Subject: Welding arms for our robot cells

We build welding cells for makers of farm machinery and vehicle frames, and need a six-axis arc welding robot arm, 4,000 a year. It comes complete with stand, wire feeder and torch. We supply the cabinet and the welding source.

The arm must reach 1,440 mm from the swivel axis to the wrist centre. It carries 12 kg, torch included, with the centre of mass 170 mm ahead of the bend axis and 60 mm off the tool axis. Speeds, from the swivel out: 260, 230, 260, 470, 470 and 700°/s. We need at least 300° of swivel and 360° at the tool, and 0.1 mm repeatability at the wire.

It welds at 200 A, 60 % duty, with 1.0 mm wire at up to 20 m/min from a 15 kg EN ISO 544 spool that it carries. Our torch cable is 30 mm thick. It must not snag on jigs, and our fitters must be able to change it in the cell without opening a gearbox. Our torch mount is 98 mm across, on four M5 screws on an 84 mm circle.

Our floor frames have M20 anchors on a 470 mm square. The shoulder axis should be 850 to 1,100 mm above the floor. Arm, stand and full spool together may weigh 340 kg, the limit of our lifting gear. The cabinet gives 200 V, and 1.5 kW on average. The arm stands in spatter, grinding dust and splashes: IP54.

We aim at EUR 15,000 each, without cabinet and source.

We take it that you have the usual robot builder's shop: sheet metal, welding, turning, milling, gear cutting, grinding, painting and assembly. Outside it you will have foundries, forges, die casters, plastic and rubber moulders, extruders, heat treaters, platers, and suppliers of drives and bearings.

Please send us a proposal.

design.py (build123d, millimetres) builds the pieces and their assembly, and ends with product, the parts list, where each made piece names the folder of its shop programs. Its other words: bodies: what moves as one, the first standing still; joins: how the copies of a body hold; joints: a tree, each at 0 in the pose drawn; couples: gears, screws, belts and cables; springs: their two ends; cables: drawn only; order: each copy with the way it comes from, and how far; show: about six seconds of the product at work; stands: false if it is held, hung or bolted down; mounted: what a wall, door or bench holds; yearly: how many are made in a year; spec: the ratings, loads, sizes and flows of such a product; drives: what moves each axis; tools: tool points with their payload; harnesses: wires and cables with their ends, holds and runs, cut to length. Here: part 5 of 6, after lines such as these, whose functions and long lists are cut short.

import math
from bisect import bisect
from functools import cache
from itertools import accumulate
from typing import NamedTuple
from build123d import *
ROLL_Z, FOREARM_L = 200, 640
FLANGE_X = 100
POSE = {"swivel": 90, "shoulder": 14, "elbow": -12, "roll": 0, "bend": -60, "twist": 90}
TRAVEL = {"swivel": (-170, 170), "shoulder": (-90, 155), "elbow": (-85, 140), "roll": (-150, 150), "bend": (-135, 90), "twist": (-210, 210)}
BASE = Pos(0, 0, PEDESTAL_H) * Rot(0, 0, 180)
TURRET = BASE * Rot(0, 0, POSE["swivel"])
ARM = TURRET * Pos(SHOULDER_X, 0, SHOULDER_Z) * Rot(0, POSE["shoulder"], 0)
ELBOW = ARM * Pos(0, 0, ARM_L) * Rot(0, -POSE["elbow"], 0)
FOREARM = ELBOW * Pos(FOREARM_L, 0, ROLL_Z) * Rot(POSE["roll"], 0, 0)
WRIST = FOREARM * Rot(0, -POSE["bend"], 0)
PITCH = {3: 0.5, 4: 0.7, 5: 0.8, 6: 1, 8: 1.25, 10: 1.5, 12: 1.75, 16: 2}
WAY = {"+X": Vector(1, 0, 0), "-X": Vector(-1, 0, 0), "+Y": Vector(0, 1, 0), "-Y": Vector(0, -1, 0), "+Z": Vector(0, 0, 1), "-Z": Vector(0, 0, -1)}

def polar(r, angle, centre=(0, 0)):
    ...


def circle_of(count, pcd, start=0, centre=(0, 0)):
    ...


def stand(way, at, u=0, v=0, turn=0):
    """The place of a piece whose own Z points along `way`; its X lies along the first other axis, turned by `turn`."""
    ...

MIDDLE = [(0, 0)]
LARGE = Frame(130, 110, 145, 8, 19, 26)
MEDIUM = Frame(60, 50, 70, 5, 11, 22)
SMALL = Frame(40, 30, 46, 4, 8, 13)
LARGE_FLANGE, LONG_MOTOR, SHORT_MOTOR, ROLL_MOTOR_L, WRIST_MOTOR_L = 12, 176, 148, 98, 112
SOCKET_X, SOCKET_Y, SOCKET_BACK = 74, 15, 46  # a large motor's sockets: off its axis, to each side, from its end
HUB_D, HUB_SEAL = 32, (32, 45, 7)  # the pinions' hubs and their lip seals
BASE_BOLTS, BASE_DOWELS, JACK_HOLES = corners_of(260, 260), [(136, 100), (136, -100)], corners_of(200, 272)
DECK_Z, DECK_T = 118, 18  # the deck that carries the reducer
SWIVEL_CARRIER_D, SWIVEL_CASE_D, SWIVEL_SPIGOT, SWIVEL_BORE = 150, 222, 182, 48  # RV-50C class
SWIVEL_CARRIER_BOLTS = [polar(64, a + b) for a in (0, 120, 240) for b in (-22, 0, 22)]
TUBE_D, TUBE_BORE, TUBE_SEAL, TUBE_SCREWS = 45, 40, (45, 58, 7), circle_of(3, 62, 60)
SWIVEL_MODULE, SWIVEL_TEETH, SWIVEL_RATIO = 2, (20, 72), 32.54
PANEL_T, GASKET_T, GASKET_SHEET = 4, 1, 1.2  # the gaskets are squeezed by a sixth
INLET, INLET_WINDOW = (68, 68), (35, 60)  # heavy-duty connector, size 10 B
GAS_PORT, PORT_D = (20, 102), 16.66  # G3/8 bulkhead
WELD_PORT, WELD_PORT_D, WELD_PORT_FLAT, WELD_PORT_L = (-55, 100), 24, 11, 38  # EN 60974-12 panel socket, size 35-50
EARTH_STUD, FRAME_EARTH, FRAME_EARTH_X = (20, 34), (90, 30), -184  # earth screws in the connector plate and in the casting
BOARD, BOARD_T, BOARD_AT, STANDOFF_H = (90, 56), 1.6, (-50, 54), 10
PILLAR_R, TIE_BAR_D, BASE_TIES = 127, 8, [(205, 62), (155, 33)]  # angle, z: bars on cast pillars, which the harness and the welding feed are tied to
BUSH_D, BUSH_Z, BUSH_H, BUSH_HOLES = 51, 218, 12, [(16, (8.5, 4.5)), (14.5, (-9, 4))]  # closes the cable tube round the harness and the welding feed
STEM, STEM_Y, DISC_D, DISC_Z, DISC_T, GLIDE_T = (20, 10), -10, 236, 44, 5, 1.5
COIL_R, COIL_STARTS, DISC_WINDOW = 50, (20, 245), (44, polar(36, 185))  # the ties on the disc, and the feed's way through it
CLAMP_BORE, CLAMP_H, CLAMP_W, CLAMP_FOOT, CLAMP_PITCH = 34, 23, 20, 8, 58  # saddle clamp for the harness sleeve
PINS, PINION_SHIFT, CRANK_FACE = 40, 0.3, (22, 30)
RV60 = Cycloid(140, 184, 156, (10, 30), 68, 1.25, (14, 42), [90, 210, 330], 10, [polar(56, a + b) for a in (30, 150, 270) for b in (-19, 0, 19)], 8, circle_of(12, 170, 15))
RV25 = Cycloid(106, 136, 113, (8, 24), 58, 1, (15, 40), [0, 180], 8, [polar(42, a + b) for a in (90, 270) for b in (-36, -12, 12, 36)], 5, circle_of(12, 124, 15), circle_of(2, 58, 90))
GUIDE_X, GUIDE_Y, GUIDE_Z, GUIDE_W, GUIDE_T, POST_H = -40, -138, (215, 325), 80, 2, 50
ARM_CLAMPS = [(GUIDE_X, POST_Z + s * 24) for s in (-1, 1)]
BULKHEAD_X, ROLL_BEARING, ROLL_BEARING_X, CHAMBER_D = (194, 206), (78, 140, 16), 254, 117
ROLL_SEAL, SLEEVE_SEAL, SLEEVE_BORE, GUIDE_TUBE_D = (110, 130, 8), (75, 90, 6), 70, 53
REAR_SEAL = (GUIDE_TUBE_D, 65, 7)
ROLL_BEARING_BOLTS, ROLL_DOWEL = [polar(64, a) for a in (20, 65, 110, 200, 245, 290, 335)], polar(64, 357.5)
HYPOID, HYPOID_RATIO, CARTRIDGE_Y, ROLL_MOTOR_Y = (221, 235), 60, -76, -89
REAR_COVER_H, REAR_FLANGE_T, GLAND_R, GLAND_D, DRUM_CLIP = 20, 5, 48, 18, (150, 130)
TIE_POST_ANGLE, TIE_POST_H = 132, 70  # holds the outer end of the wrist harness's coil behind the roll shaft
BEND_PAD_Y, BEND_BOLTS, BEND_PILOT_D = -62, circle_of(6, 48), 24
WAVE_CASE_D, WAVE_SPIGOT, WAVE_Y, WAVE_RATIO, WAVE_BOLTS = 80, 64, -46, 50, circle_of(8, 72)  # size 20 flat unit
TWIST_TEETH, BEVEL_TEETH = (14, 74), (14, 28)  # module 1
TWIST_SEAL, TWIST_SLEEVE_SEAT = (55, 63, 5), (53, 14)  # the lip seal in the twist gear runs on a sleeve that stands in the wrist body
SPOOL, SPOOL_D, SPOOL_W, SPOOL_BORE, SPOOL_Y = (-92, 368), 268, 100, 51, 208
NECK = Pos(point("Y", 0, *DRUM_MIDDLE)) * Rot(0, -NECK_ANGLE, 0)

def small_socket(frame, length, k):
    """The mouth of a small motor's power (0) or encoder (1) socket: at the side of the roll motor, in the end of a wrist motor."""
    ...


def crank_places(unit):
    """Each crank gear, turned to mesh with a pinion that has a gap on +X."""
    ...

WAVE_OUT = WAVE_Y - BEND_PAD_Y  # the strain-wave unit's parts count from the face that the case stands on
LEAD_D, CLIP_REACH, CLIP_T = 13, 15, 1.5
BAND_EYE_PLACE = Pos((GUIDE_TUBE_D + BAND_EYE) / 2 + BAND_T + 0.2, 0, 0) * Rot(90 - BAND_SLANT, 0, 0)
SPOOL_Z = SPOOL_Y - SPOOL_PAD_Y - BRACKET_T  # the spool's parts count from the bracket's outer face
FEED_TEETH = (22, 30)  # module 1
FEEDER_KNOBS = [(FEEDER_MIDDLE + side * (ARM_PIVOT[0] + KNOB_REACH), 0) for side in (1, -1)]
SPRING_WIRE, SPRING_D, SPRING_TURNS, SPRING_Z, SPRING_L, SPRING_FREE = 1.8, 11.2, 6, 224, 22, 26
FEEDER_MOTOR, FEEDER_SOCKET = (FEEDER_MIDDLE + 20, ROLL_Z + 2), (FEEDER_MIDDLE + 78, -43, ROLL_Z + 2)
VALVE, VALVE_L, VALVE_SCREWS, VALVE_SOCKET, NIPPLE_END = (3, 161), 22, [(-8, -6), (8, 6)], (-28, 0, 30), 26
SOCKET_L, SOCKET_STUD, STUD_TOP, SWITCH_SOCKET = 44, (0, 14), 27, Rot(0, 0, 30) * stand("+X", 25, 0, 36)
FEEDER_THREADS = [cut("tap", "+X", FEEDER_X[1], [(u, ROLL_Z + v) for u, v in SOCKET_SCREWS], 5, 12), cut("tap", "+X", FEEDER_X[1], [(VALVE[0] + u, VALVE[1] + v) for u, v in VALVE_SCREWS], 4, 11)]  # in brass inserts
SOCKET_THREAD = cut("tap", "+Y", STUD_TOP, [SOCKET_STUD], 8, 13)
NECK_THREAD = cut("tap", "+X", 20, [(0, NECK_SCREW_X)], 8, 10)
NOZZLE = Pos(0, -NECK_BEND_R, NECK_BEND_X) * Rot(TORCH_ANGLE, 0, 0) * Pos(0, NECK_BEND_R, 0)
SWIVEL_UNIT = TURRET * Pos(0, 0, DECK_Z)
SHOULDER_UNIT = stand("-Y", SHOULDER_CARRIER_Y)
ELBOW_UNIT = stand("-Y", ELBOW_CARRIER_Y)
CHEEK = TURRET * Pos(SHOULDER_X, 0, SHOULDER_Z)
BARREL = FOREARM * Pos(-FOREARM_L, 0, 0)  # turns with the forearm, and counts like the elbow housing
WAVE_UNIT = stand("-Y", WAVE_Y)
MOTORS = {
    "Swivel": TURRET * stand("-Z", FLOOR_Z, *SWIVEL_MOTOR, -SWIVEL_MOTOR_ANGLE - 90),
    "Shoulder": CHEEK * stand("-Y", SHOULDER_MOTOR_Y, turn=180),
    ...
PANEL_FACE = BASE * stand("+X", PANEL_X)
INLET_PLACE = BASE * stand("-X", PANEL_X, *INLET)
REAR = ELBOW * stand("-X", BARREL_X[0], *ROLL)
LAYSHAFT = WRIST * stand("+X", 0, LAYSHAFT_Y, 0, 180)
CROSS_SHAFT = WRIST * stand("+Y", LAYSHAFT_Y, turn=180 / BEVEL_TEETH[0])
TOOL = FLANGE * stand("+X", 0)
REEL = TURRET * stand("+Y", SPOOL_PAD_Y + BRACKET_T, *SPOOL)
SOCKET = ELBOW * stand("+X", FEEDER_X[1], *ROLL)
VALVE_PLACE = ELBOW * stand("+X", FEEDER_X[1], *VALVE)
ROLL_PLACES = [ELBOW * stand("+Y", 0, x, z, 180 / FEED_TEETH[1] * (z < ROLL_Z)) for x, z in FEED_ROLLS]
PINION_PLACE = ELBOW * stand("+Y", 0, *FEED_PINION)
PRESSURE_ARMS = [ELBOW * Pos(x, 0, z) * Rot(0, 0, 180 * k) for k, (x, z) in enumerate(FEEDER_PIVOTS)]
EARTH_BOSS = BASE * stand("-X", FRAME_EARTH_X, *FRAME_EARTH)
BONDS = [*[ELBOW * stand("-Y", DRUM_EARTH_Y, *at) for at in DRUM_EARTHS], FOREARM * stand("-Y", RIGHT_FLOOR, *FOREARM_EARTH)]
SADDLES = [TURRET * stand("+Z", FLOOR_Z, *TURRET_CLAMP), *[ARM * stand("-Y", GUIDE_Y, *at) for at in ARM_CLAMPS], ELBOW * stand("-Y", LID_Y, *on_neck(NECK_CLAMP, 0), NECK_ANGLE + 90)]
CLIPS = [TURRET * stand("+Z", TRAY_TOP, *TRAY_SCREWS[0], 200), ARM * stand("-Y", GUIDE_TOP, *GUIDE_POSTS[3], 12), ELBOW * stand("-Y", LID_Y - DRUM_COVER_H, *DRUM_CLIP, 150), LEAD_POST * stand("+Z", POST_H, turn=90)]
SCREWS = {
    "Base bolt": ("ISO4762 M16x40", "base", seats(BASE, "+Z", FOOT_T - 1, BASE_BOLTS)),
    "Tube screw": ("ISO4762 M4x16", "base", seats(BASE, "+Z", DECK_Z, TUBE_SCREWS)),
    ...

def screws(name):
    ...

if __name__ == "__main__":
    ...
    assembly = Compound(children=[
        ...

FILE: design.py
        *screws("Mark screw"),  # Mark screw
        *screws("Tab screw"),  # Tab screw
        *screws("Elbow carrier bolt"),  # Elbow carrier bolt
        *screws("Elbow motor bolt"),  # Elbow motor bolt
        *screws("Roll bearing bolt"),  # Roll bearing bolt
        *screws("Roll motor bolt"),  # Roll motor bolt
        *screws("Roll grease plug"),  # Roll grease plug
        *screws("Elbow grease plug"),  # Elbow grease plug
        *screws("Drum earth screw"),  # Drum earth screw
        *screws("Cap screw"),  # Cap screw
        *screws("Rear cover screw"),  # Rear cover screw
        *screws("Drum cover screw"),  # Drum cover screw
        *screws("Drum saddle screw"),  # Drum saddle screw
        *screws("Drum clip screw"),  # Drum clip screw
        *screws("Post clip screw"),  # Post clip screw
        *screws("Feeder bracket bolt"),  # Feeder bracket bolt
        *screws("Feeder bolt"),  # Feeder bolt
        *screws("Valve screw"),  # Valve screw
        *screws("Socket screw"),  # Socket screw
        *screws("Socket flange screw"),  # Socket flange screw
        *screws("Guide tube screw"),  # Guide tube screw
        *screws("Forearm earth screw"),  # Forearm earth screw
        *screws("Root bolt"),  # Root bolt
        *screws("Bend output bolt"),  # Bend output bolt
        *screws("Bend motor screw"),  # Bend motor screw
        *screws("Twist motor screw"),  # Twist motor screw
        *screws("Bend plate screw"),  # Bend plate screw
        *screws("Twist plate screw"),  # Twist plate screw
        *screws("Left cover screw"),  # Left cover screw
        *screws("Right cover screw"),  # Right cover screw
        *screws("Wave case bolt"),  # Wave case bolt
        *screws("Pivot screw"),  # Pivot screw
        *screws("Wrist cap screw"),  # Wrist cap screw
        *screws("Cartridge set screw"),  # Cartridge set screw
        *screws("Wrist grease plug"),  # Wrist grease plug
        *screws("Bend outlet plug"),  # Bend outlet plug
        *screws("Gear screw"),  # Gear screw
        *screws("Adapter screw"),  # Adapter screw
        *screws("Torch screw"),  # Torch screw
        *screws("Neck screw"),  # Neck screw
        *screws("Bend pulley screw"),  # Bend pulley screw
        *screws("Bend shaft screw"),  # Bend shaft screw
        *screws("Twist shaft screw"),  # Twist shaft screw
        *screws("Cross shaft screw"),  # Cross shaft screw
        *screws("Layshaft screw"),  # Layshaft screw
    ])


# ================================================================ product
def at(frame, x=0, y=0, z=0):
    return [round(v, 4) for v in (frame * Pos(x, y, z)).position]


def along(frame, way):
    return [round(v, 7) for v in (frame * Pos(WAY.get(way, way))).position - frame.position]


def copies(*names):
    """A name without a number stands for its only copy, or for all screws of a set."""
    return [copy for name in names for copy in ([name] if name[-1].isdigit() or name[0] == "@" else [f"{name}-{k + 1}" for k in range(len(SCREWS[name][2]) if name in SCREWS else 1)])]


def numbered(name, *numbers):
    return [f"{name}-{k}" for k in numbers]


def tapped(d, start, end, places=MIDDLE, male=False, pitch=None):
    return [{"male": male, "d": d, "pitch": pitch or PITCH[d], "from": [u, v, start], "to": [u, v, end]} for u, v in places]


def threads_of(*features):
    return [{"male": False, "d": f.d, "pitch": PITCH[f.d], "from": list(p), "to": list(Vector(p) - WAY[f.way] * f.depth)} for f in features for p in f.points]


def bought(name, finish, grams, threads=(), material="steel"):
    return {"bought": name, "finish": finish, "material": material, "grams": grams, **({"threads": list(threads)} if threads else {})}


BLUE, BLACK, GREY, STEEL, ALUMINIUM = "#1668d4 paint", "black paint", "#3c4252 paint", "steel", "aluminium"
S235, DC01, A356, A380, BAR, CASE_STEEL = "mild steel S235", "steel DC01", "aluminium A356", "aluminium A380", "aluminium 6061-T6", "case-hardening steel 16MnCr5"
MADE = {
    "Foot plate": (S235, GREY), "Column": (S235, GREY), "Gusset": (S235, GREY), "Top plate": (S235, GREY),
    "Base": ("cast iron", BLUE), "Turret": ("ductile iron", BLUE), "Lower arm": ("ductile iron", BLUE),
    "Elbow housing": (A356, BLUE), "Forearm": (A356, BLUE), "Wrist body": (A356, BLUE), "Wrist cap": (A356, BLUE),  # the foundry solution treats and ages them to T6
    "Left cover": (A380, BLUE), "Right cover": (A380, BLUE), "Drum cover": (A380, BLUE), "Rear cover": (A380, BLUE),
    "Connector plate": (DC01, "zinc steel"), "Turret cover": (DC01, BLUE), "Harness guide": (DC01, BLUE), "Harness plate": (S235, BLUE), "Elbow cap": ("aluminium 5052-H32", BLUE),
    "Motor plate": (DC01, "zinc steel"), "Spool bracket": (S235, BLACK), "Feeder bracket": (S235, BLACK),
    "Bottom cover": (DC01, "zinc steel"), "Mark plate": (DC01, "zinc steel"), "Mark tab": (DC01, "zinc steel"), "Ring shim": (DC01, STEEL), "Cartridge shim": (DC01, STEEL),
    **{name: ("rubber NBR", "black rubber") for name in ("Connector gasket", "Side gasket", "Bottom gasket", "Harness bush")}, "Buffer": ("TPU", "black rubber"), "Swivel buffer": ("TPU", "black rubber"),
    "Swivel pinion": (CASE_STEEL, STEEL), "Shoulder pinion": (CASE_STEEL, STEEL), "Elbow pinion": (CASE_STEEL, STEEL), "Twist pinion": (CASE_STEEL, STEEL), "Twist gear": ("alloy steel 42CrMo4", STEEL),
    "Cable tube": ("steel C45", "blackened steel"), "Roll shaft": ("steel C45", "blackened steel"), "Pivot hub": ("steel C45", "blackened steel"), "Tool flange": ("steel C45", STEEL),
    "Guide tube": (BAR, ALUMINIUM), "Roll cartridge": (BAR, ALUMINIUM), "Twist cartridge": ("steel C45", STEEL), "Bend pilot": ("steel C45", STEEL), "Torch adapter": (BAR, ALUMINIUM),
    "Bend motor pulley": (BAR, ALUMINIUM), "Twist motor pulley": (BAR, ALUMINIUM), "Bend pulley": (BAR, ALUMINIUM), "Twist pulley": (BAR, ALUMINIUM),
    "Encoder board": ("FR4", "green plastic"),
    "Harness hanger": (DC01, "zinc steel"), "Harness stem": (BAR, ALUMINIUM), "Harness disc": ("acetal (POM)", "white plastic"), "Glide sheet": ("acetal (POM)", "white plastic"),
    "Twist sleeve": ("steel C45", "blackened steel"), "Elbow buffer": ("TPU", "black rubber"), "Flange shim": (DC01, STEEL),
}
SERVO = "AC servo motor 200 V {} at 3000 rpm, 6000 rpm at most, with shaft seal, 24 V holding brake and absolute encoder"
MAIN_SERVO, SHOULDER_SERVO, ROLL_SERVO, WRIST_SERVO = [SERVO.format(size) for size in ("1.0 kW 3.2 N m", "2.0 kW 6.4 N m", "200 W 0.64 N m", "150 W 0.48 N m")]
SWIVEL_REDUCER = "hollow cycloidal reducer RV-50C class 32.54:1 with centre gear, main bearings and seal"
SHOULDER_REDUCER, ELBOW_REDUCER = "cycloidal reducer RV-60N class 120:1 with main bearings and seal", "cycloidal reducer RV-25N class 107:1 with main bearings and seal"
HYPOID_SET, WAVE_SET, BEVEL_SET = "hypoid reducer set 60:1, hardened and lapped", "strain wave reducer size 20, 50:1, sealed, with input and crossed-roller bearings", "bevel gear pair module 1, 14:28, hardened and lapped"
ROLL_RINGS, FLANGE_RINGS, PIVOT_RINGS = "crossed-roller bearing 78x140x24 with mounting holes and seal seat", "crossed-roller bearing RA7008 70x86x8", "ball bearing 6810-2RS C3 50x65x7"
HYPOID_RINGS, GEAR_RINGS = "angular-contact ball bearing 7003A 17x35x10", "ball bearing 6811 55x72x9"
BEVEL_RINGS, PULLEY_RINGS = "ball bearing 6000-2RS 10x26x8", "ball bearing 6900-2RS 10x22x6"  # their seals keep the twist gears' grease from the belt
FEEDER, CONNECTOR = "four-roll wire drive on an insulating foot, with its disc gear motor 24 V 80 W, 300 rpm, 2 N m", "heavy-duty connector 10 B with leading earth and three modules: 8 x 16 A 400 V, 12 x 10 A 250 V, 25 x 4 A 50 V"
SPOOL_HUB, WIRE_SPOOL = "insulated spool hub with friction brake", "spool of welding wire 1.0 mm, 15 kg"


def servo(name, unit, grams, shaft_thread=(), flange_threads=()):
    shares = {"stator": (0.55, BLACK, flange_threads), "rotor": (0.2, STEEL, shaft_thread), "brake": (0.18, BLACK, ()), "encoder": (0.07, BLACK, ())}
    return {f"{name} {part}": bought(unit, finish, round(share * grams), threads) for part, (share, finish, threads) in shares.items()}


def seal(size, grams):
    return bought("lip seal {}x{}x{} NBR".format(*size), "black rubber", grams, material="rubber NBR")


PIECES = {
    **{name: {"folder": name.lower().replace(" ", "_"), "material": material, "finish": finish} for name, (material, finish) in MADE.items()},
    **{name: {"bought": standard, "finish": BLUE if name.endswith(("cover screw", "Cap screw", "Shoulder case bolt", "Elbow case bolt", "plug")) else "blackened steel" if name == "Base bolt" else "zinc steel"} for name, (standard, _, _) in SCREWS.items()},
    **servo("Main", MAIN_SERVO, 5500, tapped(5, LARGE.reach, LARGE.reach - 16)),
    **servo("Shoulder", SHOULDER_SERVO, 8000, tapped(5, LARGE.reach, LARGE.reach - 16)),
    **servo("Roll", ROLL_SERVO, 1400),
    **servo("Wrist", WRIST_SERVO, 800, tapped(4, SMALL.reach, SMALL.reach - 9), tapped(4, 0, -6, circle_of(2, SMALL.pcd, 45))),
    "Swivel carrier": bought(SWIVEL_REDUCER, STEEL, 8400, tapped(10, 0, 18, SWIVEL_CARRIER_BOLTS)),
    "Swivel case": bought(SWIVEL_REDUCER, STEEL, 4900),
    "Centre gear": bought(SWIVEL_REDUCER, STEEL, 1300),
    "Shoulder carrier": bought(SHOULDER_REDUCER, STEEL, 4600, tapped(10, 0, 20, RV60.carrier_bolts)),
    "Shoulder case": bought(SHOULDER_REDUCER, BLUE, 3700, tapped(8, *RV60.flange[::-1], RV60.case_bolts)),
    "Shoulder crank": bought(SHOULDER_REDUCER, STEEL, 200),
    "Elbow carrier": bought(ELBOW_REDUCER, STEEL, 2150, tapped(8, 0, 20, RV25.carrier_bolts)),
    "Elbow case": bought(ELBOW_REDUCER, BLUE, 1400, tapped(5, *RV25.flange[::-1], RV25.case_bolts)),
    "Elbow crank": bought(ELBOW_REDUCER, STEEL, 125),

    "Hypoid ring": bought(HYPOID_SET, STEEL, 980), "Hypoid pinion": bought(HYPOID_SET, STEEL, 55, tapped(17, 3, 9.5, male=True, pitch=1)),
    "Hypoid nut": bought("self-locking bearing nut M17x1", STEEL, 12, tapped(17, 0, 5, pitch=1)),
    "Layshaft spacer": bought("bearing spacer 10x13x30", STEEL, 12), "Cross spacer": bought("bearing spacer 10x13x3.5", STEEL, 1.4), "Cross shim": bought("shim washer 10x13x0.5", STEEL, 0.2),
    "Circular spline": bought(WAVE_SET, STEEL, 270), "Flexspline": bought(WAVE_SET, STEEL, 290, tapped(4, WAVE_OUT, WAVE_OUT - 10, BEND_BOLTS)), "Wave generator": bought(WAVE_SET, STEEL, 120, tapped(3, -1, -12)),
    "Bevel pinion": bought(BEVEL_SET, STEEL, 16, tapped(4, 44, 35)), "Bevel wheel": bought(BEVEL_SET, STEEL, 24),
    "Roll bearing inner": bought(ROLL_RINGS, STEEL, 560), "Roll bearing outer": bought(ROLL_RINGS, STEEL, 840, tapped(6, 0, 13, ROLL_BEARING_BOLTS)),
    "Flange bearing inner": bought(FLANGE_RINGS, STEEL, 50), "Flange bearing outer": bought(FLANGE_RINGS, STEEL, 50),
    "Pivot bearing inner": bought(PIVOT_RINGS, STEEL, 20), "Pivot bearing outer": bought(PIVOT_RINGS, STEEL, 32),
    "Hypoid bearing inner": bought(HYPOID_RINGS, STEEL, 15), "Hypoid bearing outer": bought(HYPOID_RINGS, STEEL, 25),
    "Gear bearing inner": bought(GEAR_RINGS, STEEL, 32), "Gear bearing outer": bought(GEAR_RINGS, STEEL, 51),
    "Bevel bearing inner": bought(BEVEL_RINGS, STEEL, 6), "Bevel bearing outer": bought(BEVEL_RINGS, STEEL, 13),
    "Pulley bearing inner": bought(PULLEY_RINGS, STEEL, 3), "Pulley bearing outer": bought(PULLEY_RINGS, STEEL, 6),
    **{f"Layshaft bearing {ring}": {"bought": "BEARING 6900"} for ring in ("inner", "outer")},
    **{f"{name} O-ring": {"bought": f"ORING {seat - 4}x2"} for name, seat in (("Swivel", SWIVEL_SPIGOT), ("Shoulder", RV60.spigot), ("Elbow", RV25.spigot), ("Motor", LARGE.spigot),
                                                                             ("Tube", SWIVEL_BORE), ("Roll", ROLL_BEARING[1]), ("Shoulder carrier", RV60.carrier), ("Elbow carrier", RV25.carrier))},
    "Tube seal": seal(TUBE_SEAL, 10), "Pinion seal": seal(HUB_SEAL, 8), "Roll seal": seal(ROLL_SEAL, 45), "Shaft seal": seal(SLEEVE_SEAL, 18), "Rear seal": seal(REAR_SEAL, 11), "Twist seal": seal(TWIST_SEAL, 5),
    "Port washer": bought("conical contact washer NF E 25-511 Z 10.2x20x1.6, 2.6 high when free", "zinc steel", 2.9, material="spring steel"),
    "Lug washer": bought("conical spring washer DIN 6796 8.4x18x2, 2.6 high when free", "zinc steel", 3.1, material="spring steel"),
    "Bend belt": bought("toothed belt HTD 564-3M-6", "black rubber", 9, material="rubber"), "Twist belt": bought("toothed belt HTD 714-3M-6", "black rubber", 11, material="rubber"),
    "Base dowel": {"bought": "ISO2338 12x30"}, "Tool dowel": {"bought": "ISO2338 4x10"}, "Wrist dowel": {"bought": "ISO2338 4x10"}, "Elbow dowel": {"bought": "ISO2338 6x16"},
    "Diamond pin": bought("diamond locating pin 6x16, hardened and ground", STEEL, 2.7),
    "Carrier washer": {"bought": "ISO7089 M8"}, "Tray spacer": bought("spacer sleeve 8.4x18x10", "blackened steel", 16), "Frame lock washer": bought("serrated lock washer DIN 6798 A 6.4", "zinc steel", 0.5),
    "Washer": bought("shaft end washer 4.3x11x0.8", STEEL, 0.5), "Earth lock washer": bought("serrated lock washer DIN 6798 A 4.3", "zinc steel", 0.3), "Shim": bought("shim washer 8x13x0.5", STEEL, 0.3),
    "Post": bought("hexagon spacer M4x50, male and female", "zinc steel", 15, tapped(4, 0, -6, male=True) + tapped(4, POST_H, POST_H - 10)),
    "Tie post": bought("hexagon spacer M4x70, male and female", "zinc steel", 21, tapped(4, 0, -6, male=True) + tapped(4, TIE_POST_H, TIE_POST_H - 10)),
    "Lead post": bought("hexagon spacer M4x50, female and with a 14 mm stud", "zinc steel", 16, tapped(4, 0, -14, male=True) + tapped(4, POST_H, POST_H - 10)),
    "Standoff": bought("round spacer M3x10, tapped through", "brass", 2, tapped(3, 0, STANDOFF_H), "brass"),
    "Saddle": bought("saddle clamp for 34 mm conduit", "black plastic", 22, material="PA6"), "Clip": bought("cushioned P-clip 13 mm", "zinc steel", 8),
    "Tube band": bought("pair of cable ties on a swivel saddle, for a 53 mm tube and an 8 mm cable", "black plastic", 2, material="PA6"),
    "Guide tube screw": bought("set screw with short dog point ISO 4028 M6x10", "zinc steel", 1.4, tapped(6, 0, -7.5, male=True)),
    "Grommet": bought("strain-relief grommet for an 18 mm hole", "black rubber", 4, material="rubber NBR"), "Mouth grommet": bought("slit entry grommet for 34 mm conduit", "black rubber", 8, material="rubber NBR"),
    "Terminal boot": bought("insulating boot for a 32 mm terminal post, two leads", "black rubber", 14, material="rubber"), "Socket boot": bought("insulating boot for a 22 mm terminal post", "black rubber", 7, material="rubber"),
    "Inlet": bought(CONNECTOR, ALUMINIUM, 190, material=ALUMINIUM), "Hood": bought(CONNECTOR, ALUMINIUM, 280, material=ALUMINIUM),
    "Gas port": bought("bulkhead gas fitting G3/8, for 10 mm hose outside and 6 mm inside", "chrome", 45, tapped(PORT_D, 0, -10, male=True, pitch=1.337), "brass"),
    "Welding port": bought("insulated welding panel socket EN 60974-12, size 35-50", "black plastic", 130, tapped(WELD_PORT_D, 0, -14, male=True, pitch=1.5) + tapped(10, -WELD_PORT_L, 18 - WELD_PORT_L), "brass"),
    "Welding port nut": bought("lock nut M24x1.5", "black plastic", 4, tapped(WELD_PORT_D, 0, 6, pitch=1.5), "PA6"),
    "Gas port nut": bought("lock nut G3/8", "chrome", 6, tapped(PORT_D, 0, 6, pitch=1.337), "brass"),
    "Welding terminal": bought("standoff insulator M8, 32x30", "#b8741a plastic", 55, tapped(8, 0, 12) + tapped(8, 30, 18), "bakelite"),
    "Conduit coupling": bought("wire conduit coupling M10, insulated", "chrome", 40, tapped(10, 0, -18, male=True), "brass"),
    "Spool guard": bought("clear spool cover 324 mm", "clear", 480, material="PC"),
    "Spool spindle": bought(SPOOL_HUB, "black plastic", 350, tapped(10, 0, 24)),
    "Spool hub": bought(SPOOL_HUB, "black plastic", 200, tapped(48, SPOOL_Z + SPOOL_W - 4, SPOOL_Z + SPOOL_W + 17, male=True, pitch=3), "PA6"),
    "Spool nut": bought("spool hub nut M48x3", "black plastic", 40, tapped(48, 0, 14, pitch=3), "PA6"),
    "Spool": bought(WIRE_SPOOL, "black plastic", 700, material="PS"), "Wire coil": bought(WIRE_SPOOL, "stainless steel", 15000),
    "Feeder frame": bought(FEEDER, "#2a2c32 plastic", 900, threads_of(*FEEDER_THREADS) + tapped(6, 262, 236, FEEDER_KNOBS, True), "PA6-GF30"),
    "Feeder motor": bought(FEEDER, ALUMINIUM, 1850), "Feed pinion": bought(FEEDER, STEEL, 50), "Feed roll": bought(FEEDER, STEEL, 80), "Pressure roll": bought(FEEDER, STEEL, 80),
    "Pressure arm": bought(FEEDER, ALUMINIUM, 55, material=ALUMINIUM),
    "Pressure knob": bought("knob M6 with spring seat", "black plastic", 12, tapped(6, SPRING_L, 44), "PA6-GF30"),
    "Pressure spring": bought(f"compression spring {SPRING_WIRE}x{SPRING_D + SPRING_WIRE:g}, free length {SPRING_FREE}, 16 N/mm", STEEL, 4, material="spring steel"),
    "Gas valve": bought("solenoid gas valve 2/2, normally closed, 24 V, for 6 mm hose, with M8 plug", "black plastic", 110, material="brass"),
    "Torch socket": bought("central torch socket 350 A with mounting flange, gas nipple and switch plug", "brass", 360, threads_of(SOCKET_THREAD), "brass"),
    "Torch mount": bought("insulated torch mount with collision switch", ALUMINIUM, 1100, threads_of(NECK_THREAD), ALUMINIUM),
    "Torch boot": bought("torch mount boot", "#2c2e38 rubber", 150, material="rubber"),
    "Torch neck": bought("MIG torch neck 350 A with gas diffuser", "#1c1e2c paint", 450,
                         [{"male": False, "d": 6, "pitch": 1, "from": at(NOZZLE, z=34), "to": at(NOZZLE, z=24)}, {"male": True, "d": 18, "pitch": 1.5, "from": at(NOZZLE, z=6), "to": at(NOZZLE, z=18)}], "copper"),
    "Contact tip": bought("contact tip M6 for 1.0 mm wire", "copper", 10, tapped(6, 34, 26, male=True), "copper"),
    "Nozzle": bought("gas nozzle 15 mm", "copper", 80, tapped(18, 6, 18, pitch=1.5), "copper"),
}


def housing(name, k=1):
    return [f"{name} {part}-{k}" for part in ("stator", "brake", "encoder")]


CARRIER_WASHERS = numbered("Carrier washer", *range(1, len(RV25.carrier_bolts) + 1))
BODIES = {
    "base": ["Base"],
    "turret": ["Turret", "Swivel case", "Swivel O-ring", "Tube seal", "Turret cover", "Tray spacer", "Welding terminal", *housing("Main"), *housing("Shoulder"), "Motor O-ring-1", "Shoulder carrier O-ring", "Pinion seal-1", "Shoulder carrier",
               *numbered("Buffer", 1, 2), "Gear bearing outer", "Saddle-1", "Harness bush", "Harness hanger", "Harness stem", "Harness disc", "Lug washer-1", "Terminal boot", "Clip-1", "Spool bracket", "Conduit coupling", "Spool guard", "Spool spindle"],
    "lower arm": ["Lower arm", "Shoulder case", "Shoulder O-ring", "Elbow case", "Elbow O-ring", *numbered("Saddle", 2, 3), *numbered("Post", 1, 2, 3, 4), "Clip-2", "Harness guide", *numbered("Mark plate", 1, 2, 3)],
    "elbow housing": ["Elbow housing", "Elbow carrier", *housing("Main", 2), "Motor O-ring-2", "Elbow carrier O-ring", "Pinion seal-2", *numbered("Elbow buffer", 1, 2), "Elbow cap", "Harness plate", "Drum cover", "Rear cover", "Grommet", "Saddle-4", "Tie post",
                      "Clip-3", *housing("Roll"), "Roll cartridge", *numbered("Hypoid bearing outer", 1, 2), "Roll bearing outer", "Roll seal", "Shaft seal-1", "Feeder bracket", "Feeder frame", "Feeder motor",
                      *numbered("Pressure spring", 1, 2), *numbered("Pressure knob", 1, 2), "Gas valve", "Torch socket", "Socket boot", "Mouth grommet", "Rear seal", "Roll O-ring", "Cartridge shim",
                      "Diamond pin", "Elbow dowel", *CARRIER_WASHERS, *numbered("Mark tab", 1, 2), "Lug washer-2", "Lead post", "Clip-4", *numbered("Earth lock washer", 2, 3)],
    "forearm": ["Forearm", "Hypoid ring", "Roll bearing inner", "Roll shaft", "Guide tube", "Tube band", *numbered("Side gasket", 1, 2), "Left cover", "Right cover", *housing("Wrist", 1), *housing("Wrist", 2),
                *numbered("Motor plate", 1, 2), "Bend belt", "Twist belt", "Flexspline", "Bend pilot", "Ring shim", "Pivot bearing outer", "Earth lock washer-4"],
    "wrist": ["Wrist body", "Circular spline", "Pivot hub", "Pivot bearing inner", "Bevel bearing outer", "Pulley bearing outer", "Twist cartridge", *numbered("Layshaft bearing outer", 1, 2), "Wrist cap",
              "Flange bearing outer", "Flange shim", "Shaft seal-2", "Twist sleeve", *numbered("Wrist dowel", 1, 2)],
    "flange": ["Tool flange", "Twist gear", "Twist seal", "Flange bearing inner", "Tool dowel", "Torch adapter", "Torch mount", "Torch boot", "Torch neck", "Contact tip", "Nozzle"],
    "centre gear": ["Centre gear", "Gear bearing inner"], "swivel rotor": ["Main rotor-1", "Swivel pinion"],
    **{f"shoulder crank {k}": [f"Shoulder crank-{k}"] for k in (1, 2, 3)}, "shoulder rotor": ["Shoulder rotor", "Shoulder pinion"],
    **{f"elbow crank {k}": [f"Elbow crank-{k}"] for k in (1, 2)}, "elbow rotor": ["Main rotor-2", "Elbow pinion"],
    "roll rotor": ["Roll rotor", "Hypoid pinion", "Hypoid nut", *numbered("Hypoid bearing inner", 1, 2)],
    "wave generator": ["Wave generator", "Bend pulley"], "bend rotor": ["Wrist rotor-1", "Bend motor pulley", "Washer-1"],
    "layshaft": ["Twist pinion", "Bevel wheel", "Shim", "Layshaft spacer", *numbered("Layshaft bearing inner", 1, 2), "Washer-4"],
    "cross shaft": ["Bevel pinion", "Twist pulley", "Cross spacer", "Cross shim", "Bevel bearing inner", "Pulley bearing inner", "Washer-3"], "twist rotor": ["Wrist rotor-2", "Twist motor pulley", "Washer-2"],
    "spool": ["Spool hub", "Spool", "Wire coil", "Spool nut"],
    "feed": ["Feed pinion"], **{f"{name.lower()} {k}": [f"{name}-{k}"] for name in ("Feed roll", "Pressure roll", "Pressure arm") for k in (1, 2)},
}


def hinge(name, on, frame, way="+Z", moves=None):
    limits = {"range": [end - POSE[name] for end in TRAVEL[name]]} if name in TRAVEL else {}
    return {"name": name, "type": "hinge", "on": on, "moves": moves or name, "at": at(frame), "axis": along(frame, way), **limits}


JOINTS = [
    hinge("swivel", "base", SWIVEL_UNIT, "+Z", "turret"), hinge("shoulder", "turret", ARM, "+Y", "lower arm"), hinge("elbow", "lower arm", ELBOW, "-Y", "elbow housing"),
    hinge("roll", "elbow housing", BARREL * Pos(ROLL_BEARING_X, 0, 0), "+X", "forearm"), hinge("bend", "forearm", WRIST, "-Y", "wrist"), hinge("twist", "wrist", TOOL * Pos(0, 0, FLANGE_X), "+Z", "flange"),
    hinge("centre gear", "turret", SWIVEL_UNIT), hinge("swivel rotor", "turret", MOTORS["Swivel"], "-Z"),
    *[hinge(f"shoulder crank {k + 1}", "turret", CHEEK * SHOULDER_UNIT * place, "-Z") for k, place in enumerate(crank_places(RV60))], hinge("shoulder rotor", "turret", MOTORS["Shoulder"], "-Z"),
    *[hinge(f"elbow crank {k + 1}", "elbow housing", ELBOW * ELBOW_UNIT * place) for k, place in enumerate(crank_places(RV25))], hinge("elbow rotor", "elbow housing", MOTORS["Elbow"]),
    hinge("roll rotor", "elbow housing", MOTORS["Roll"]),
    hinge("wave generator", "forearm", FOREARM * WAVE_UNIT), hinge("bend rotor", "forearm", MOTORS["Bend"]),
    hinge("layshaft", "wrist", LAYSHAFT), hinge("cross shaft", "wrist", CROSS_SHAFT), hinge("twist rotor", "forearm", MOTORS["Twist"]),
    {**hinge("spool", "turret", REEL), "holds_by": copies("Spool spindle", "Spool hub")},
    hinge("feed", "elbow housing", PINION_PLACE),
    *[{**hinge(f"pressure arm {k}", "elbow housing", place, "-Y"), "range": [-0.29, 2.1]} for k, place in enumerate(PRESSURE_ARMS, 1)],
    *[hinge(f"pressure roll {k}", f"pressure arm {k}", ROLL_PLACES[k - 1]) for k in (1, 2)], *[hinge(f"feed roll {k}", "elbow housing", ROLL_PLACES[-k]) for k in (1, 2)],
]


def couple(follows, drive, follower, driver, **how):
    return {"follows": follows, "drive": drive, "between": copies(follower, driver), **how}


# The cross shaft lies on the bend axis, so the twist motor also turns as the wrist bends: its drive says so, its couple does not
COUPLES = [
    couple("centre gear", "swivel", "Centre gear", "Swivel carrier", ratio=-SWIVEL_RATIO, unit=True),
    couple("swivel rotor", "centre gear", "Swivel pinion", "Centre gear", ratio=-SWIVEL_TEETH[1] / SWIVEL_TEETH[0]),
    *[couple(f"shoulder crank {k}", "shoulder", f"Shoulder crank-{k}", "Shoulder case", ratio=PINS, unit=True) for k in (1, 2, 3)],
    couple("shoulder rotor", "shoulder crank 1", "Shoulder pinion", "Shoulder crank-1", ratio=-RV60.teeth[1] / RV60.teeth[0]),
    *[couple(f"elbow crank {k}", "elbow", f"Elbow crank-{k}", "Elbow carrier", ratio=-PINS, unit=True) for k in (1, 2)],
    couple("elbow rotor", "elbow crank 1", "Elbow pinion", "Elbow crank-1", ratio=-RV25.teeth[1] / RV25.teeth[0]),
    couple("roll rotor", "roll", "Hypoid pinion", "Hypoid ring", ratio=HYPOID_RATIO, unit=True),
    couple("wave generator", "bend", "Wave generator", "Circular spline", ratio=WAVE_RATIO + 1, unit=True),
    couple("bend rotor", "wave generator", "Bend motor pulley", "Bend pulley", belt="Bend belt-1"),
    couple("layshaft", "twist", "Twist pinion", "Twist gear", ratio=-TWIST_TEETH[1] / TWIST_TEETH[0]),
    couple("cross shaft", "layshaft", "Bevel pinion", "Bevel wheel", ratio=-BEVEL_TEETH[1] / BEVEL_TEETH[0]),
    couple("twist rotor", "cross shaft", "Twist motor pulley", "Twist pulley", belt="Twist belt-1"),
    *[couple(f"feed roll {k}", "feed", f"Feed roll-{k}", "Feed pinion", ratio=-FEED_TEETH[0] / FEED_TEETH[1]) for k in (1, 2)],
    *[couple(f"pressure roll {k}", f"feed roll {k}", f"Pressure roll-{k}", f"Feed roll-{k}", ratio=-1) for k in (1, 2)],
]

PRESSED = [
    ("Base dowel-1", "Top plate"), ("Base dowel-2", "Top plate"), ("Tool dowel", "Tool flange"), ("Tube seal", "Turret"), ("Pinion seal-1", "Turret"), ("Pinion seal-2", "Elbow housing"),
    ("Roll seal", "Roll bearing outer"), ("Rear seal", "Rear cover"), ("Shaft seal-1", "Elbow housing"), ("Shaft seal-2", "Wrist cap"), ("Twist seal", "Twist gear"), ("Torch boot", "Torch mount"),
    ("Pivot bearing inner", "Pivot hub"), ("Gear bearing inner", "Centre gear"),
    *[(f"{name} bearing {ring}-{k}", seat) for name, shaft, bore in (("Hypoid", "Hypoid pinion", "Roll cartridge"), ("Layshaft", "Twist pinion", "Twist cartridge"))
      for ring, seat in (("inner", shaft), ("outer", bore)) for k in (1, 2)],
    *[(f"{name} bearing {ring}", seat) for name in ("Bevel", "Pulley") for ring, seat in (("inner", "Bevel pinion"), ("outer", "Pivot hub"))],
    ("Diamond pin", "Elbow housing"), ("Elbow dowel", "Elbow housing"), *[(dowel, "Wrist body") for dowel in numbered("Wrist dowel", 1, 2)],
    *[(f"{cap}-{k}", on) for cap, on in (("Buffer", "Turret"), ("Elbow buffer", "Elbow housing")) for k in (1, 2)], ("Harness bush", "Turret"), ("Terminal boot", "Welding terminal"), ("Socket boot", "Torch socket"),
]
WELDED = [("Column", "Foot plate"), ("Column", "Top plate"), *[(gusset, other) for gusset in numbered("Gusset", 1, 2, 3, 4) for other in ("Foot plate", "Column", "Top plate")]]  # MAG fillet welds
# Retaining compound holds the sleeve, the pilot and the pivot bearing's outer ring, and takes the play out of the driving flats; the two soft pieces are set in polyurethane adhesive
GLUED = [("Twist sleeve", "Wrist body"), ("Pivot bearing outer", "Forearm"), ("Bend pilot", "Forearm"), ("Hypoid pinion", "Roll rotor"), ("Bevel wheel", "Twist pinion"), ("Twist pulley", "Bevel pinion"), ("Twist motor pulley", "Wrist rotor-2"), ("Swivel buffer", "Base"), ("Mouth grommet", "Harness plate")]
JOINS = [[*copies(*pair), kind] for kind, pairs in (("press", PRESSED), ("weld", WELDED), ("glue", GLUED), ("tie", [("Tube band", "Guide tube")])) for pair in pairs]


# ---------------------------------------------------------------- order of assembly
def first(*names):
    return {"put": copies(*names)}


def put(frame, way, travel, *names):
    return {"put": copies(*names), "from": along(frame, way), "travel": travel}


def drive_in(*names):
    return [put(SCREWS[name][2][0], "+Z", int(SCREWS[name][0].split("x")[1]) + 130, name) for name in names]


def stretch_on(name):  # an endless belt is laid over its pulleys and tensioned by sliding the motor plate
    return {"put": copies(name), "in_place": "wound"}


def group(name, *steps):
    return {"group": name, "steps": list(steps)}


def bearing(name, k=1):
    return f"{name} bearing inner-{k}", f"{name} bearing outer-{k}"


def large_drive(axis, motor, k, *rings):
    frame = MOTORS[axis]
    return [group(f"{axis} drive", first(*housing(motor, k), f"{motor} rotor-{k}"), put(frame, "+Z", 40, f"{axis} pinion"), *drive_in(f"{axis} pinion screw")),
            *[put(frame, "-Z", 300, ring) for ring in rings], put(frame, "-Z", 300, f"@{axis} drive"), *drive_in(f"{axis} motor bolt")]


def wrist_drive(axis, k):
    frame = MOTORS[axis]
    return [group(f"{axis} drive", first(*housing("Wrist", k), f"Wrist rotor-{k}"), put(frame, "+Z", 30, f"Motor plate-{k}"), *drive_in(f"{axis} motor screw"), put(frame, "+Z", 30, f"{axis} motor pulley"),
                  put(frame, "+Z", 30, f"Washer-{k}"), *drive_in(f"{axis} shaft screw")),
            put(frame, "+Z", 150, f"@{axis} drive"), *drive_in(f"{axis} plate screw"), stretch_on(f"{axis} belt")]


# Screws are set with sealing threadlocker, but for those that carry earth or welding current; the flanges of grease rooms and covers with liquid gasket
ORDER = [
    group("base", first("Base"), put(BASE, "+Z", 100, "Cable tube"), *drive_in("Tube screw", "Swivel inlet plug"), put(BASE, "+Z", 100, "Tube O-ring"), put(BASE, "+Z", 60, "Swivel buffer")),
    group("swivel reducer", first("Swivel case", "Swivel carrier", "Centre gear"), put(TURRET, "+Z", 50, "Swivel O-ring"), put(TURRET, "+Z", 20, *bearing("Gear"))),
    # The robot is built on a stand that leaves the base's underside open
    first("Turret"), put(TURRET, "-Z", 60, "Tube seal"), put(TURRET, "-Z", 60, "@swivel reducer"), *drive_in("Swivel case bolt"), put(BASE, "-Z", 130, "@base"), *drive_in("Swivel carrier bolt"),
    *large_drive("Swivel", "Main", 1, "Motor O-ring-1"), *drive_in("Swivel grease plug", "Cheek plug"),
    put(TURRET, "-Y", 160, "Pinion seal-1"), put(TURRET, "-Y", 130, *numbered("Buffer", 1, 2)),
    group("shoulder reducer", first("Shoulder carrier", "Shoulder case", *numbered("Shoulder crank", 1, 2, 3)), put(TURRET, "+Y", 20, "Shoulder carrier O-ring")),
    put(TURRET, "-Y", 160, "@shoulder reducer"), *drive_in("Shoulder carrier bolt"), put(TURRET, "-Y", 130, "Shoulder O-ring"),
    *large_drive("Shoulder", "Shoulder", 1),
    group("lower arm", first("Lower arm"), put(ARM, "+Y", 30, *numbered("Mark plate", 1, 2, 3)), *drive_in("Mark screw")),
    put(ARM, "-Y", 150, "@lower arm"), *drive_in("Shoulder case bolt"),
    group("elbow reducer", first("Elbow carrier", "Elbow case", *numbered("Elbow crank", 1, 2)), put(ELBOW, "+Y", 20, "Elbow carrier O-ring")),
    group("elbow", first("Elbow housing"), put(ELBOW, "-Y", 130, "Pinion seal-2"), put(ELBOW, "-Y", 130, *numbered("Elbow buffer", 1, 2), "Diamond pin"), put(ELBOW, "+X", 100, "Shaft seal-1", "Elbow dowel"),
          put(ELBOW, "-Y", 130, "@elbow reducer"), put(ELBOW, "+Y", 130, *CARRIER_WASHERS), *drive_in("Elbow carrier bolt"), put(ELBOW, "-Y", 100, "Elbow O-ring"),
          put(ELBOW, "+Y", 120, "Elbow cap", *numbered("Mark tab", 1, 2)), *drive_in("Cap screw", "Tab screw", "Elbow grease plug")),
    put(ELBOW, "+Y", 150, "@elbow"), *drive_in("Elbow case bolt", "Arm grease plug"),
    *large_drive("Elbow", "Main", 2, "Motor O-ring-2"),
    group("layshaft", first("Twist cartridge"), put(LAYSHAFT, "+Z", 20, *bearing("Layshaft", 1)), put(LAYSHAFT, "+Z", 80, "Twist pinion"), put(LAYSHAFT, "-Z", 60, "Layshaft spacer"), put(LAYSHAFT, "-Z", 30, *bearing("Layshaft", 2)),
          put(LAYSHAFT, "-Z", 30, "Shim"), put(LAYSHAFT, "-Z", 30, "Bevel wheel"), put(LAYSHAFT, "-Z", 20, "Washer-4"), *drive_in("Layshaft screw")),
    group("tool flange", first("Tool flange"), put(TOOL, "+Z", 20, "Tool dowel")),
    group("flange", first("Wrist cap"), put(TOOL, "-Z", 20, "Flange shim"), put(TOOL, "-Z", 20, *bearing("Flange")), put(TOOL, "+Z", 20, "Shaft seal-2"), put(TOOL, "+Z", 30, "@tool flange"), put(TOOL, "-Z", 20, "Twist gear"), *drive_in("Gear screw"),
          put(TOOL, "-Z", 20, "Twist seal")),
    # The cap is shifted to take up the spur pair's play and screwed down; then its dowel holes are reamed on into the body. The set screw only keeps the cartridge down. Cap and gear clamp the flange bearing's two rings
    group("wrist", first("Wrist body"), put(WRIST, "+X", 90, "@layshaft"), *drive_in("Cartridge set screw"), put(WRIST, "+X", 30, "Twist sleeve"), put(WRIST, "+X", 30, "@flange"), *drive_in("Wrist cap screw"), put(WRIST, "+X", 40, *numbered("Wrist dowel", 1, 2)),
          put(WRIST, "-Y", 50, "Circular spline", "Flexspline", "Wave generator"), *drive_in("Wave case bolt", "Wrist grease plug", "Bend outlet plug")),
    group("pivot", first("Pivot hub"), put(WRIST, "-Y", 30, *bearing("Pivot")), put(WRIST, "-Y", 30, *bearing("Bevel")), put(WRIST, "-Y", 30, "Cross shim"), put(WRIST, "-Y", 50, "Bevel pinion"),
          put(WRIST, "+Y", 30, "Cross spacer"), put(WRIST, "+Y", 30, *bearing("Pulley"))),
    group("roll bearing", first(*bearing("Roll")), put(FOREARM, "+X", 30, "Roll seal"), put(FOREARM, "+X", 30, "Roll O-ring")),
    group("forearm", first("Forearm"), put(FOREARM, "-X", 30, "Roll shaft"), put(FOREARM, "-X", 110, "@roll bearing"), put(FOREARM, "-X", 90, "Ring shim"), put(FOREARM, "-X", 90, "Hypoid ring"), *drive_in("Root bolt")),
    put(ELBOW, "+X", 120, "@forearm"), *drive_in("Roll bearing bolt"), put(ELBOW, "-X", 300, "Tie post"), put(ELBOW, "-X", 260, "Guide tube"), *drive_in("Guide tube screw"),
    {"put": copies("Tube band"), "in_place": "tied"},
    group("roll drive", first("Roll cartridge"), put(ELBOW, "+Y", 20, *bearing("Hypoid", 1)), put(ELBOW, "+Y", 50, "Hypoid pinion"), put(ELBOW, "-Y", 30, *bearing("Hypoid", 2)),
          put(ELBOW, "-Y", 20, "Hypoid nut"), put(ELBOW, "-Y", 40, *housing("Roll"), "Roll rotor")),
    put(ELBOW, "-Y", 130, "Cartridge shim"), put(ELBOW, "-Y", 130, "@roll drive"), *drive_in("Roll motor bolt", "Roll grease plug"),
    put(WRIST, "+X", 150, "@wrist"), put(FOREARM, "+Y", 50, "@pivot"), put(FOREARM, "-Y", 30, "Bend pilot"), *drive_in("Pivot screw", "Bend output bolt"),
    put(FOREARM, "-Y", 50, "Bend pulley"), *drive_in("Bend pulley screw"), put(FOREARM, "+Y", 30, "Twist pulley"), put(FOREARM, "+Y", 30, "Washer-3"), *drive_in("Cross shaft screw"),
    *wrist_drive("Bend", 1), *wrist_drive("Twist", 2),
    put(ARM, "-Y", 40, *numbered("Post", 1, 2, 3, 4)), put(ELBOW, "-Y", 80, "Harness plate"),
    group("rear cover", first("Rear cover"), put(REAR, "+Z", 30, "Rear seal", "Grommet")), put(REAR, "+Z", 70, "@rear cover"), *drive_in("Rear cover screw"), put(REAR, "+Z", 40, "Lead post"),
    put(ELBOW, "+Z", 150, "Feeder bracket"), *drive_in("Feeder bracket bolt"),
    group("feeder", first("Feeder frame", "Feeder motor", "Feed pinion", *numbered("Feed roll", 1, 2), *numbered("Pressure roll", 1, 2), *numbered("Pressure arm", 1, 2)), put(ELBOW, "+Z", 60, *numbered("Pressure spring", 1, 2)),
          put(ELBOW, "+Z", 60, *numbered("Pressure knob", 1, 2)), put(ELBOW, "+X", 30, "Torch socket"), *drive_in("Socket flange screw"), put(ELBOW, "+X", 60, "Gas valve"), *drive_in("Valve screw")),
    put(ELBOW, "+Z", 150, "@feeder"), *drive_in("Feeder bolt"),
    put(BASE, "-X", 30, "Connector gasket"), put(TURRET, "+Z", 40, "Harness bush"), put(BASE, "-X", 60, "Frame lock washer"), *drive_in("Frame earth screw"),
    put(ELBOW, "-Y", 100, *numbered("Earth lock washer", 2, 3, 4)), *drive_in("Drum earth screw", "Forearm earth screw"),
    group("harness carrier", first("Harness stem"), put(TURRET, "-Z", 20, "Harness disc"), *drive_in("Disc screw")),
    put(TURRET, "+Z", 30, "Harness hanger"), *drive_in("Hanger screw"), put(TURRET, "-Z", 240, "@harness carrier"), *drive_in("Stem screw"),
    put(BASE, "-Z", 40, "Bottom gasket"), put(BASE, "-Z", 40, "Glide sheet"), put(BASE, "-Z", 40, "Bottom cover"), *drive_in("Bottom screw"),
    group("pedestal", first("Foot plate"), put(BASE, "+Z", 50, "Column"), put(BASE, "+Z", 500, *numbered("Gusset", 1, 2, 3, 4)), put(BASE, "+Z", 50, "Top plate"), put(BASE, "+Z", 40, *numbered("Base dowel", 1, 2))),
    put(BASE, "-Z", 50, "@pedestal"), *[{"put": [bolt], "path": [[0, 0, 45], along(BASE, (0, y, 0))]} for bolt, (_, y) in zip(copies("Base bolt"), BASE_BOLTS)],
    put(TURRET, "+Z", 60, "Saddle-1"), put(ARM, "-Y", 70, *numbered("Saddle", 2, 3, 4)), *drive_in("Turret saddle screw", "Arm saddle screw", "Drum saddle screw"),
    group("panel", first("Connector plate"), put(BASE, "-X", 30, "Inlet", "Hood"), *drive_in("Inlet screw"), put(BASE, "-X", 130, "Gas port", "Welding port"), put(BASE, "+X", 30, "Gas port nut", "Welding port nut"),
          put(BASE, "+X", 30, *numbered("Standoff", 1, 2, 3, 4)), *drive_in("Standoff screw"), put(BASE, "+X", 30, "Encoder board"), put(BASE, "+X", 30, "Earth lock washer", "Port washer"), *drive_in("Board screw", "Earth screw", "Port screw")),
    put(BASE, "-X", 60, "@panel"), *drive_in("Panel screw"),
    put(FOREARM, "+Y", 30, "Side gasket-1"), put(FOREARM, "+Y", 30, "Left cover"), put(FOREARM, "-Y", 30, "Side gasket-2"), put(FOREARM, "-Y", 30, "Right cover"), *drive_in("Left cover screw", "Right cover screw"),
    put(ELBOW, "-Y", 70, "Drum cover"), *drive_in("Drum cover screw"), put(ELBOW * NECK, "+X", 20, "Mouth grommet"), put(ARM, "-Y", 80, "Harness guide"),
    group("turret cover", first("Turret cover"), put(TURRET, "+Z", 20, "Welding terminal"), *drive_in("Terminal foot screw")), put(TURRET, "+Z", 60, "@turret cover"),
    put(TURRET, "+Z", 40, "Clip-1", "Lug washer-1", "Tray spacer"), put(ARM, "-Y", 40, *numbered("Clip", 2, 3)), put(REAR, "+Z", 20, "Clip-4"), put(REAR, "+Z", 60, "Post clip screw"), put(ELBOW, "+Z", 60, "Lug washer-2"),
    *drive_in("Turret cover screw", "Tray bolt", "Guide screw", "Drum clip screw", "Terminal screw", "Socket screw"),
    put(TURRET, "+Z", 40, "Terminal boot"), put(ELBOW, "+Z", 60, "Socket boot"),
    group("spool holder", first("Spool bracket"), put(REEL, "+Z", 200, "Spool guard"), put(REEL, "+Z", 200, "Spool spindle", "Spool hub"), *drive_in("Spindle bolt"), put(TURRET, "+Z", 40, "Conduit coupling")),
    put(REEL, "+Z", 60, "@spool holder"), *drive_in("Spool bracket bolt"), put(REEL, "+Z", 160, "Spool", "Wire coil"), put(REEL, "+Z", 60, "Spool nut"),
    put(TOOL, "+Z", 30, "Torch adapter"), *drive_in("Adapter screw"), put(TOOL, "+Z", 30, "Torch mount"), *drive_in("Torch screw"),
    put(TOOL, "+Z", 110, "Torch boot"), put(TOOL, "+Z", 50, "Torch neck"), *drive_in("Neck screw"), put(TOOL * NOZZLE, "+Z", 30, "Contact tip"), put(TOOL * NOZZLE, "+Z", 70, "Nozzle"),
]


# ---------------------------------------------------------------- wiring
def hold(frame, way, x=0, y=0, z=0, **by):
    return {**by, "at": at(frame, x, y, z), "along": along(frame, way)}


def plug(on, by, frame, way="+Z", row="+X", **more):
    return {"on": on, "by": by, "at": at(frame), "out": along(frame, way), "row": along(frame, row), **more}


def led(frame, *spots):
    return [at(frame, *spot) for spot in spots]


def sleeved(*via):
    return {"via": list(via), "cover": "sleeve"}


def clipped(k, **more):
    return hold(CLIPS[k - 1], "+Y", CLIP_REACH, 0, LEAD_D / 2 + CLIP_T + 0.5, by=f"Clip-{k}", **more)


def large_plugs(axis, on, length, **more):
    return {f"{axis} {name}": plug(on, by, MOTORS[axis] * Pos(SOCKET_X, side * SOCKET_Y, SOCKET_BACK - length), **more) for name, by, side in (("power", "M17 6", 1), ("encoder", "M12 8", -1))}


def small_plugs(axis, on, frame, length):
    return {f"{axis} {name}": plug(on, by, MOTORS[axis] * small_socket(frame, length, k), keyed="by length: the roll and twist leads reach no other motor") for k, (name, by) in enumerate((("power", "Micro-Fit 2x3"), ("encoder", "JST PH 6")))}


# axis: size of the motor's wires, rated amps
FEEDS = {"Swivel": ("AWG18", 6.4), "Shoulder": ("AWG14", 12), "Elbow": ("AWG18", 6.4), "Roll": ("AWG24", 1.6), "Bend": ("AWG24", 1.3), "Twist": ("AWG24", 1.3)}
WRIST_AXES = ("Bend", "Twist")


def motor_pins(axis):
    """The plug and its first pin, for the motor with its brake and for the encoder: six pins each."""
    return (f"{axis} power", 1), (f"{axis} encoder", 1)


def wrist_pins(axis):
    return [(name, 6 * WRIST_AXES.index(axis) + 1) for name in ("wrist power", "wrist encoder")]


def pins(end, *numbers):
    return [f"{end}.{n}" for n in numbers]


def axis_wiring(axis, power, supply, data, to):
    """The wires and the screened data pair of one axis. power and supply are the pins that the wires come from; data is the pair's end and its pins."""
    (size, amps), ((motor, m), (encoder, n)) = FEEDS[axis], to
    phases = [(f"{axis} U", f"{size} red", amps), (f"{axis} V", f"{size} white", amps), (f"{axis} W", f"{size} black", amps), ("PE", f"{size} green-yellow", 0),
              (f"{axis} brake+", "AWG24 brown", 0.5), ("Brake-", "AWG24 grey", 0.5)]
    rails = [("+5V", "AWG26 red", 0.12), ("BAT", "AWG26 orange", 0), ("0V", "AWG26 black", 0.12)]
    wires = [[net, source, f"{sink}.{start + k}", f"{wire} PTFE", load] for nets, sources, sink, start in ((phases, power, motor, m), (rails, supply, encoder, n))
             for k, (source, (net, wire, load)) in enumerate(zip(sources, nets))]
    cores = [[net, str(pin), str(n + 3 + k), colour, 0.02] for k, (pin, (net, colour)) in enumerate(zip(data[1], ((f"{axis} data+", "blue"), (f"{axis} data-", "violet"), ("PE", "grey"))))]
    return wires, {"kind": "3x0.14 screened PTFE robot cable, twisted pair and drain", "d": 2.6, "from": data[0], "to": encoder, "cores": cores}


# The first inlet pin of each group. Pins 1-8 take 16 A, 9-20 take 10 A, and 21-45 take 4 A at up to 50 V. Earths, screens and brake returns are spliced behind the inlet.
PHASE_PINS, FEEDER_PIN, DATA_PIN, BRAKE_PIN, SUPPLY_PIN, VALVE_PIN, SWITCH_PIN = (1, 4, 9, 12, 15, 18), 7, 21, 33, 40, 42, 44
ARM_WIRING = [axis_wiring(axis, [*pins("inlet", pin, pin + 1, pin + 2), "earths.1", f"inlet.{BRAKE_PIN + k}", "returns.1"], pins(f"outlet {k // 3 + 1}", *range(k % 3 + 1, 10, 3)), ("pairs", range(3 * k + 1, 3 * k + 4)),
                          wrist_pins(axis) if axis in WRIST_AXES else motor_pins(axis)) for k, (axis, pin) in enumerate(zip(FEEDS, PHASE_PINS))]
PAIR_TAILS = [[net, f"pairs.{3 * k + n}", sink, f"AWG26 {colour} PTFE", 0.02] for k, axis in enumerate(FEEDS) for n, (net, sink, colour) in enumerate((
    (f"{axis} data+", f"inlet.{DATA_PIN + 2 * k}", "blue"), (f"{axis} data-", f"inlet.{DATA_PIN + 2 * k + 1}", "violet"), ("PE", "screens.1", "grey")), 1)]
WRIST_WIRING = [axis_wiring(axis, pins("wrist power", *range(6 * k + 1, 6 * k + 7)), pins("wrist encoder", *range(6 * k + 1, 6 * k + 4)), ("wrist encoder", range(6 * k + 4, 6 * k + 7)), motor_pins(axis))
                for k, axis in enumerate(WRIST_AXES)]


def earth(source, sink, size="AWG16"):
    return ["PE", source, sink, f"{size} green-yellow PTFE", 0]


def bond(k, screw):
    return plug(screw, "ring M4", BONDS[k], "+Y", "+Z", after=screw)


def wrist_plugs(way, other):
    """The two plug pairs under the drum cover at which the forearm's harness parts from the arm's."""
    return {name: plug("Elbow housing-1", by, ELBOW * Pos(136, -92, z), way, "+Z", mates=f"{other}.{name}") for name, by, z in (("wrist power", "Micro-Fit 2x6", 190), ("wrist encoder", "JST PHD 2x6", 232))}


def coil(radii, angles, heights, power):
    """Points (u, v, height) between the two ends of a spiral; the higher the power, the longer it keeps near its first radius."""
    count = round(abs(angles[1] - angles[0]) / 20)
    spots = [[a + (b - a) * (k / count) ** n for (a, b), n in ((radii, power), (angles, 1), (heights, 1))] for k in range(1, count)]
    return [(*polar(r, angle), height) for r, angle, height in spots]


# The harness and the welding feed at the swivel: height on the disc, and whole turns outward (clockwise is negative)
COILS, COIL_END_R = [(DISC_Z + DISC_T + 8.5, -2), (DISC_Z - 7.5, 3)], PILLAR_R - 12.5


def swivel_holds(k):
    (height, turns), start, (end, z) = COILS[k], COIL_STARTS[k], BASE_TIES[k]
    return {"base": hold(BASE, (*polar(1, end + 90 - math.copysign(10, turns)), 0), *polar(COIL_END_R, end), z, tie="Base-1", after="@harness carrier"),
            "disc": hold(TURRET, (*polar(1, start + 90), 0), *polar(COIL_R, start), height, tie="Harness disc-1", after="@harness carrier"),
            "stem": hold(TURRET, "+Z", *BUSH_HOLES[k][1], DECK_Z - 10, tie="Harness stem-1", after="@harness carrier"),
            "turret": hold(TURRET, "+Z", *BUSH_HOLES[k][1], BUSH_Z + BUSH_H / 2, by="Harness bush-1", after="Harness bush-1")}


def swivel_coil(k, height, power):
    return led(BASE, *coil((COIL_R, COIL_END_R), (COIL_STARTS[k] + POSE["swivel"], BASE_TIES[k][0] + 360 * COILS[k][1]), (height, height), power))

def in_barrel(*spots):
    return led(ELBOW, *[(x, u, ROLL_Z + v) for u, v, x in spots])


WRAP_ENDS = [(36, 170), (20, 248), (2, 330), (-18, 426)]  # x, z: chafe guards on the welding lead, below and above the harness guide
# The wrist's wires are tied to the guide tube and lie still between it and the roll shaft. Behind the shaft they wind and unwind as a free coil.
RING_R, ROLL_COIL_R = (GUIDE_TUBE_D + SLEEVE_BORE) / 4, (BAND_EYE_PLACE.position.X, 55.5)
HARNESSES = [
    {"name": "Arm", "after": "Connector gasket-1",
     "ends": {"inlet": plug("Connector plate-1", "heavy-duty 46", INLET_PLACE * Pos(0, 0, -12), "-Z", "+Y", drawn="Inlet-1", amps=16),
              "supply": {"board": "Encoder board-1", "ref": "J1"},
              **{name: hold(BASE, (*polar(1, heading), 0), x, y, INLET[1], by=by) for name, by, x, y, heading in (
                  ("pairs", "strip", -186, 61, 153), ("screens", "splice", -166, 47, 137), ("earths", "splice", -150, 29, 127), ("returns", "splice", -137, 9, 120))},
              **{f"outlet {k}": {"board": "Encoder board-1", "ref": f"J{k + 1}", "keyed": "same pin order: either socket serves"} for k in (1, 2)},
              "earth": plug("Earth screw-1", "ring M4", PANEL_FACE * Pos(*EARTH_STUD, PANEL_T), "+Y", "+Z"),
              "frame earth": plug("Frame earth screw-1", "ring M6", EARTH_BOSS, "-Y", "+Z", after="Frame earth screw-1"),
              "bond": bond(0, "Drum earth screw-1"),
              "gas in": plug("Gas port-1", "fitting", PANEL_FACE * Pos(*GAS_PORT, 18)),
              **large_plugs("Swivel", "Main encoder-1", SHORT_MOTOR, keyed="by its coding"), **large_plugs("Shoulder", "Shoulder encoder-1", LONG_MOTOR, keyed="by its coding"),
              **large_plugs("Elbow", "Main encoder-2", SHORT_MOTOR, fitted_in_place=True),
              **small_plugs("Roll", "Roll encoder-1", MEDIUM, ROLL_MOTOR_L), **wrist_plugs("-Y", "Wrist"),
              "feeder": plug("Feeder motor-1", "M17 7", ELBOW * stand("+X", *FEEDER_SOCKET), fitted_in_place=True),
              "valve": plug("Gas valve-1", "M8 3", VALVE_PLACE * Pos(VALVE_SOCKET), fitted_in_place=True),
              "collision": plug("Torch socket-1", "M8 4", SOCKET * SWITCH_SOCKET, fitted_in_place=True),
              "gas out": plug("Gas valve-1", "fitting", VALVE_PLACE * Pos(0, 0, VALVE_L + 8))},
     "holds": {**swivel_holds(0),
               **{f"saddle {k + 1}": hold(place, "+Y", z=CLAMP_H, by=f"Saddle-{k + 1}", after=f"Saddle-{k + 1}") for k, place in enumerate(SADDLES)},
               "gland": hold(REAR, "+Z", 0, GLAND_R, REAR_COVER_H, by="Grommet-1")},
     "runs": [["inlet", 30.2, "pairs", 24.5, "screens", 24.1, "earths", 23.9, "returns", 67, "base"],
              *[[name, length, *led(BASE, (-160, y, 72), (-130, -22, 72)), "base"] for name, length, y in (("supply", 166, -60), ("outlet 1", 135, -45), ("outlet 2", 120, -28))],
              ["earth", 90, "earths"], ["gas in", 140, "base"], ["frame earth", 75, "screens"],
              sleeved("turret", 116, "stem", 111, *led(TURRET, (2, 11, 82), (5, 29, 65), (28, 36, 58)), "disc", 710, *swivel_coil(0, COILS[0][0], 3), "base"), sleeved("turret", 175, *led(TURRET, (12, -50, 270)), "saddle 1"),
              *[sleeved("turret", length, *led(TURRET, (-18, -8, 300), (-62, -20, 290), (-100, 10, 256)), f"Swivel {name}") for name, length in (("power", 270), ("encoder", 245))],
              *[sleeved("turret", length, *led(TURRET, (22, -8, 300), (42, 15, 385)), f"Shoulder {name}") for name, length in (("power", 275), ("encoder", 305))],
              {"via": ["saddle 1", 570, *led(TURRET, (40, -210, 270), (130, -190, 400)), "saddle 2", ARM_CLAMPS[1][1] - ARM_CLAMPS[0][1], "saddle 3", 515, "saddle 4"], "cover": "white conduit 25"},
              *[["saddle 4", 143, *led(ELBOW, (160, -168, 190)), f"Roll {name}"] for name in ("power", "encoder")],
              sleeved("saddle 4", 260, *led(ELBOW, (158, -140, 160), (150, -72, 152), (128, -18, 146)), "gland"), ["saddle 4", 120, *led(ELBOW, (150, -158, 156), (168, -136, 180)), "bond"],
              *[sleeved("gland", length, *led(ELBOW, (48, 6, 118), (25, 10, 88)), f"Elbow {name}") for name, length in (("power", 155), ("encoder", 140))],
              sleeved("gland", 100, "feeder"), sleeved("gland", 80, "valve"), ["gland", 100, "gas out"],
              sleeved("gland", 465, *led(ELBOW, (45, -45, 165), (15, -95, 260), (12, -40, 325), (8, 45, 300)), "collision"),
              sleeved("saddle 4", 120, *led(ELBOW, (152, -145, 170)), "wrist power"), sleeved("saddle 4", 160, *led(ELBOW, (156, -145, 195)), "wrist encoder")],
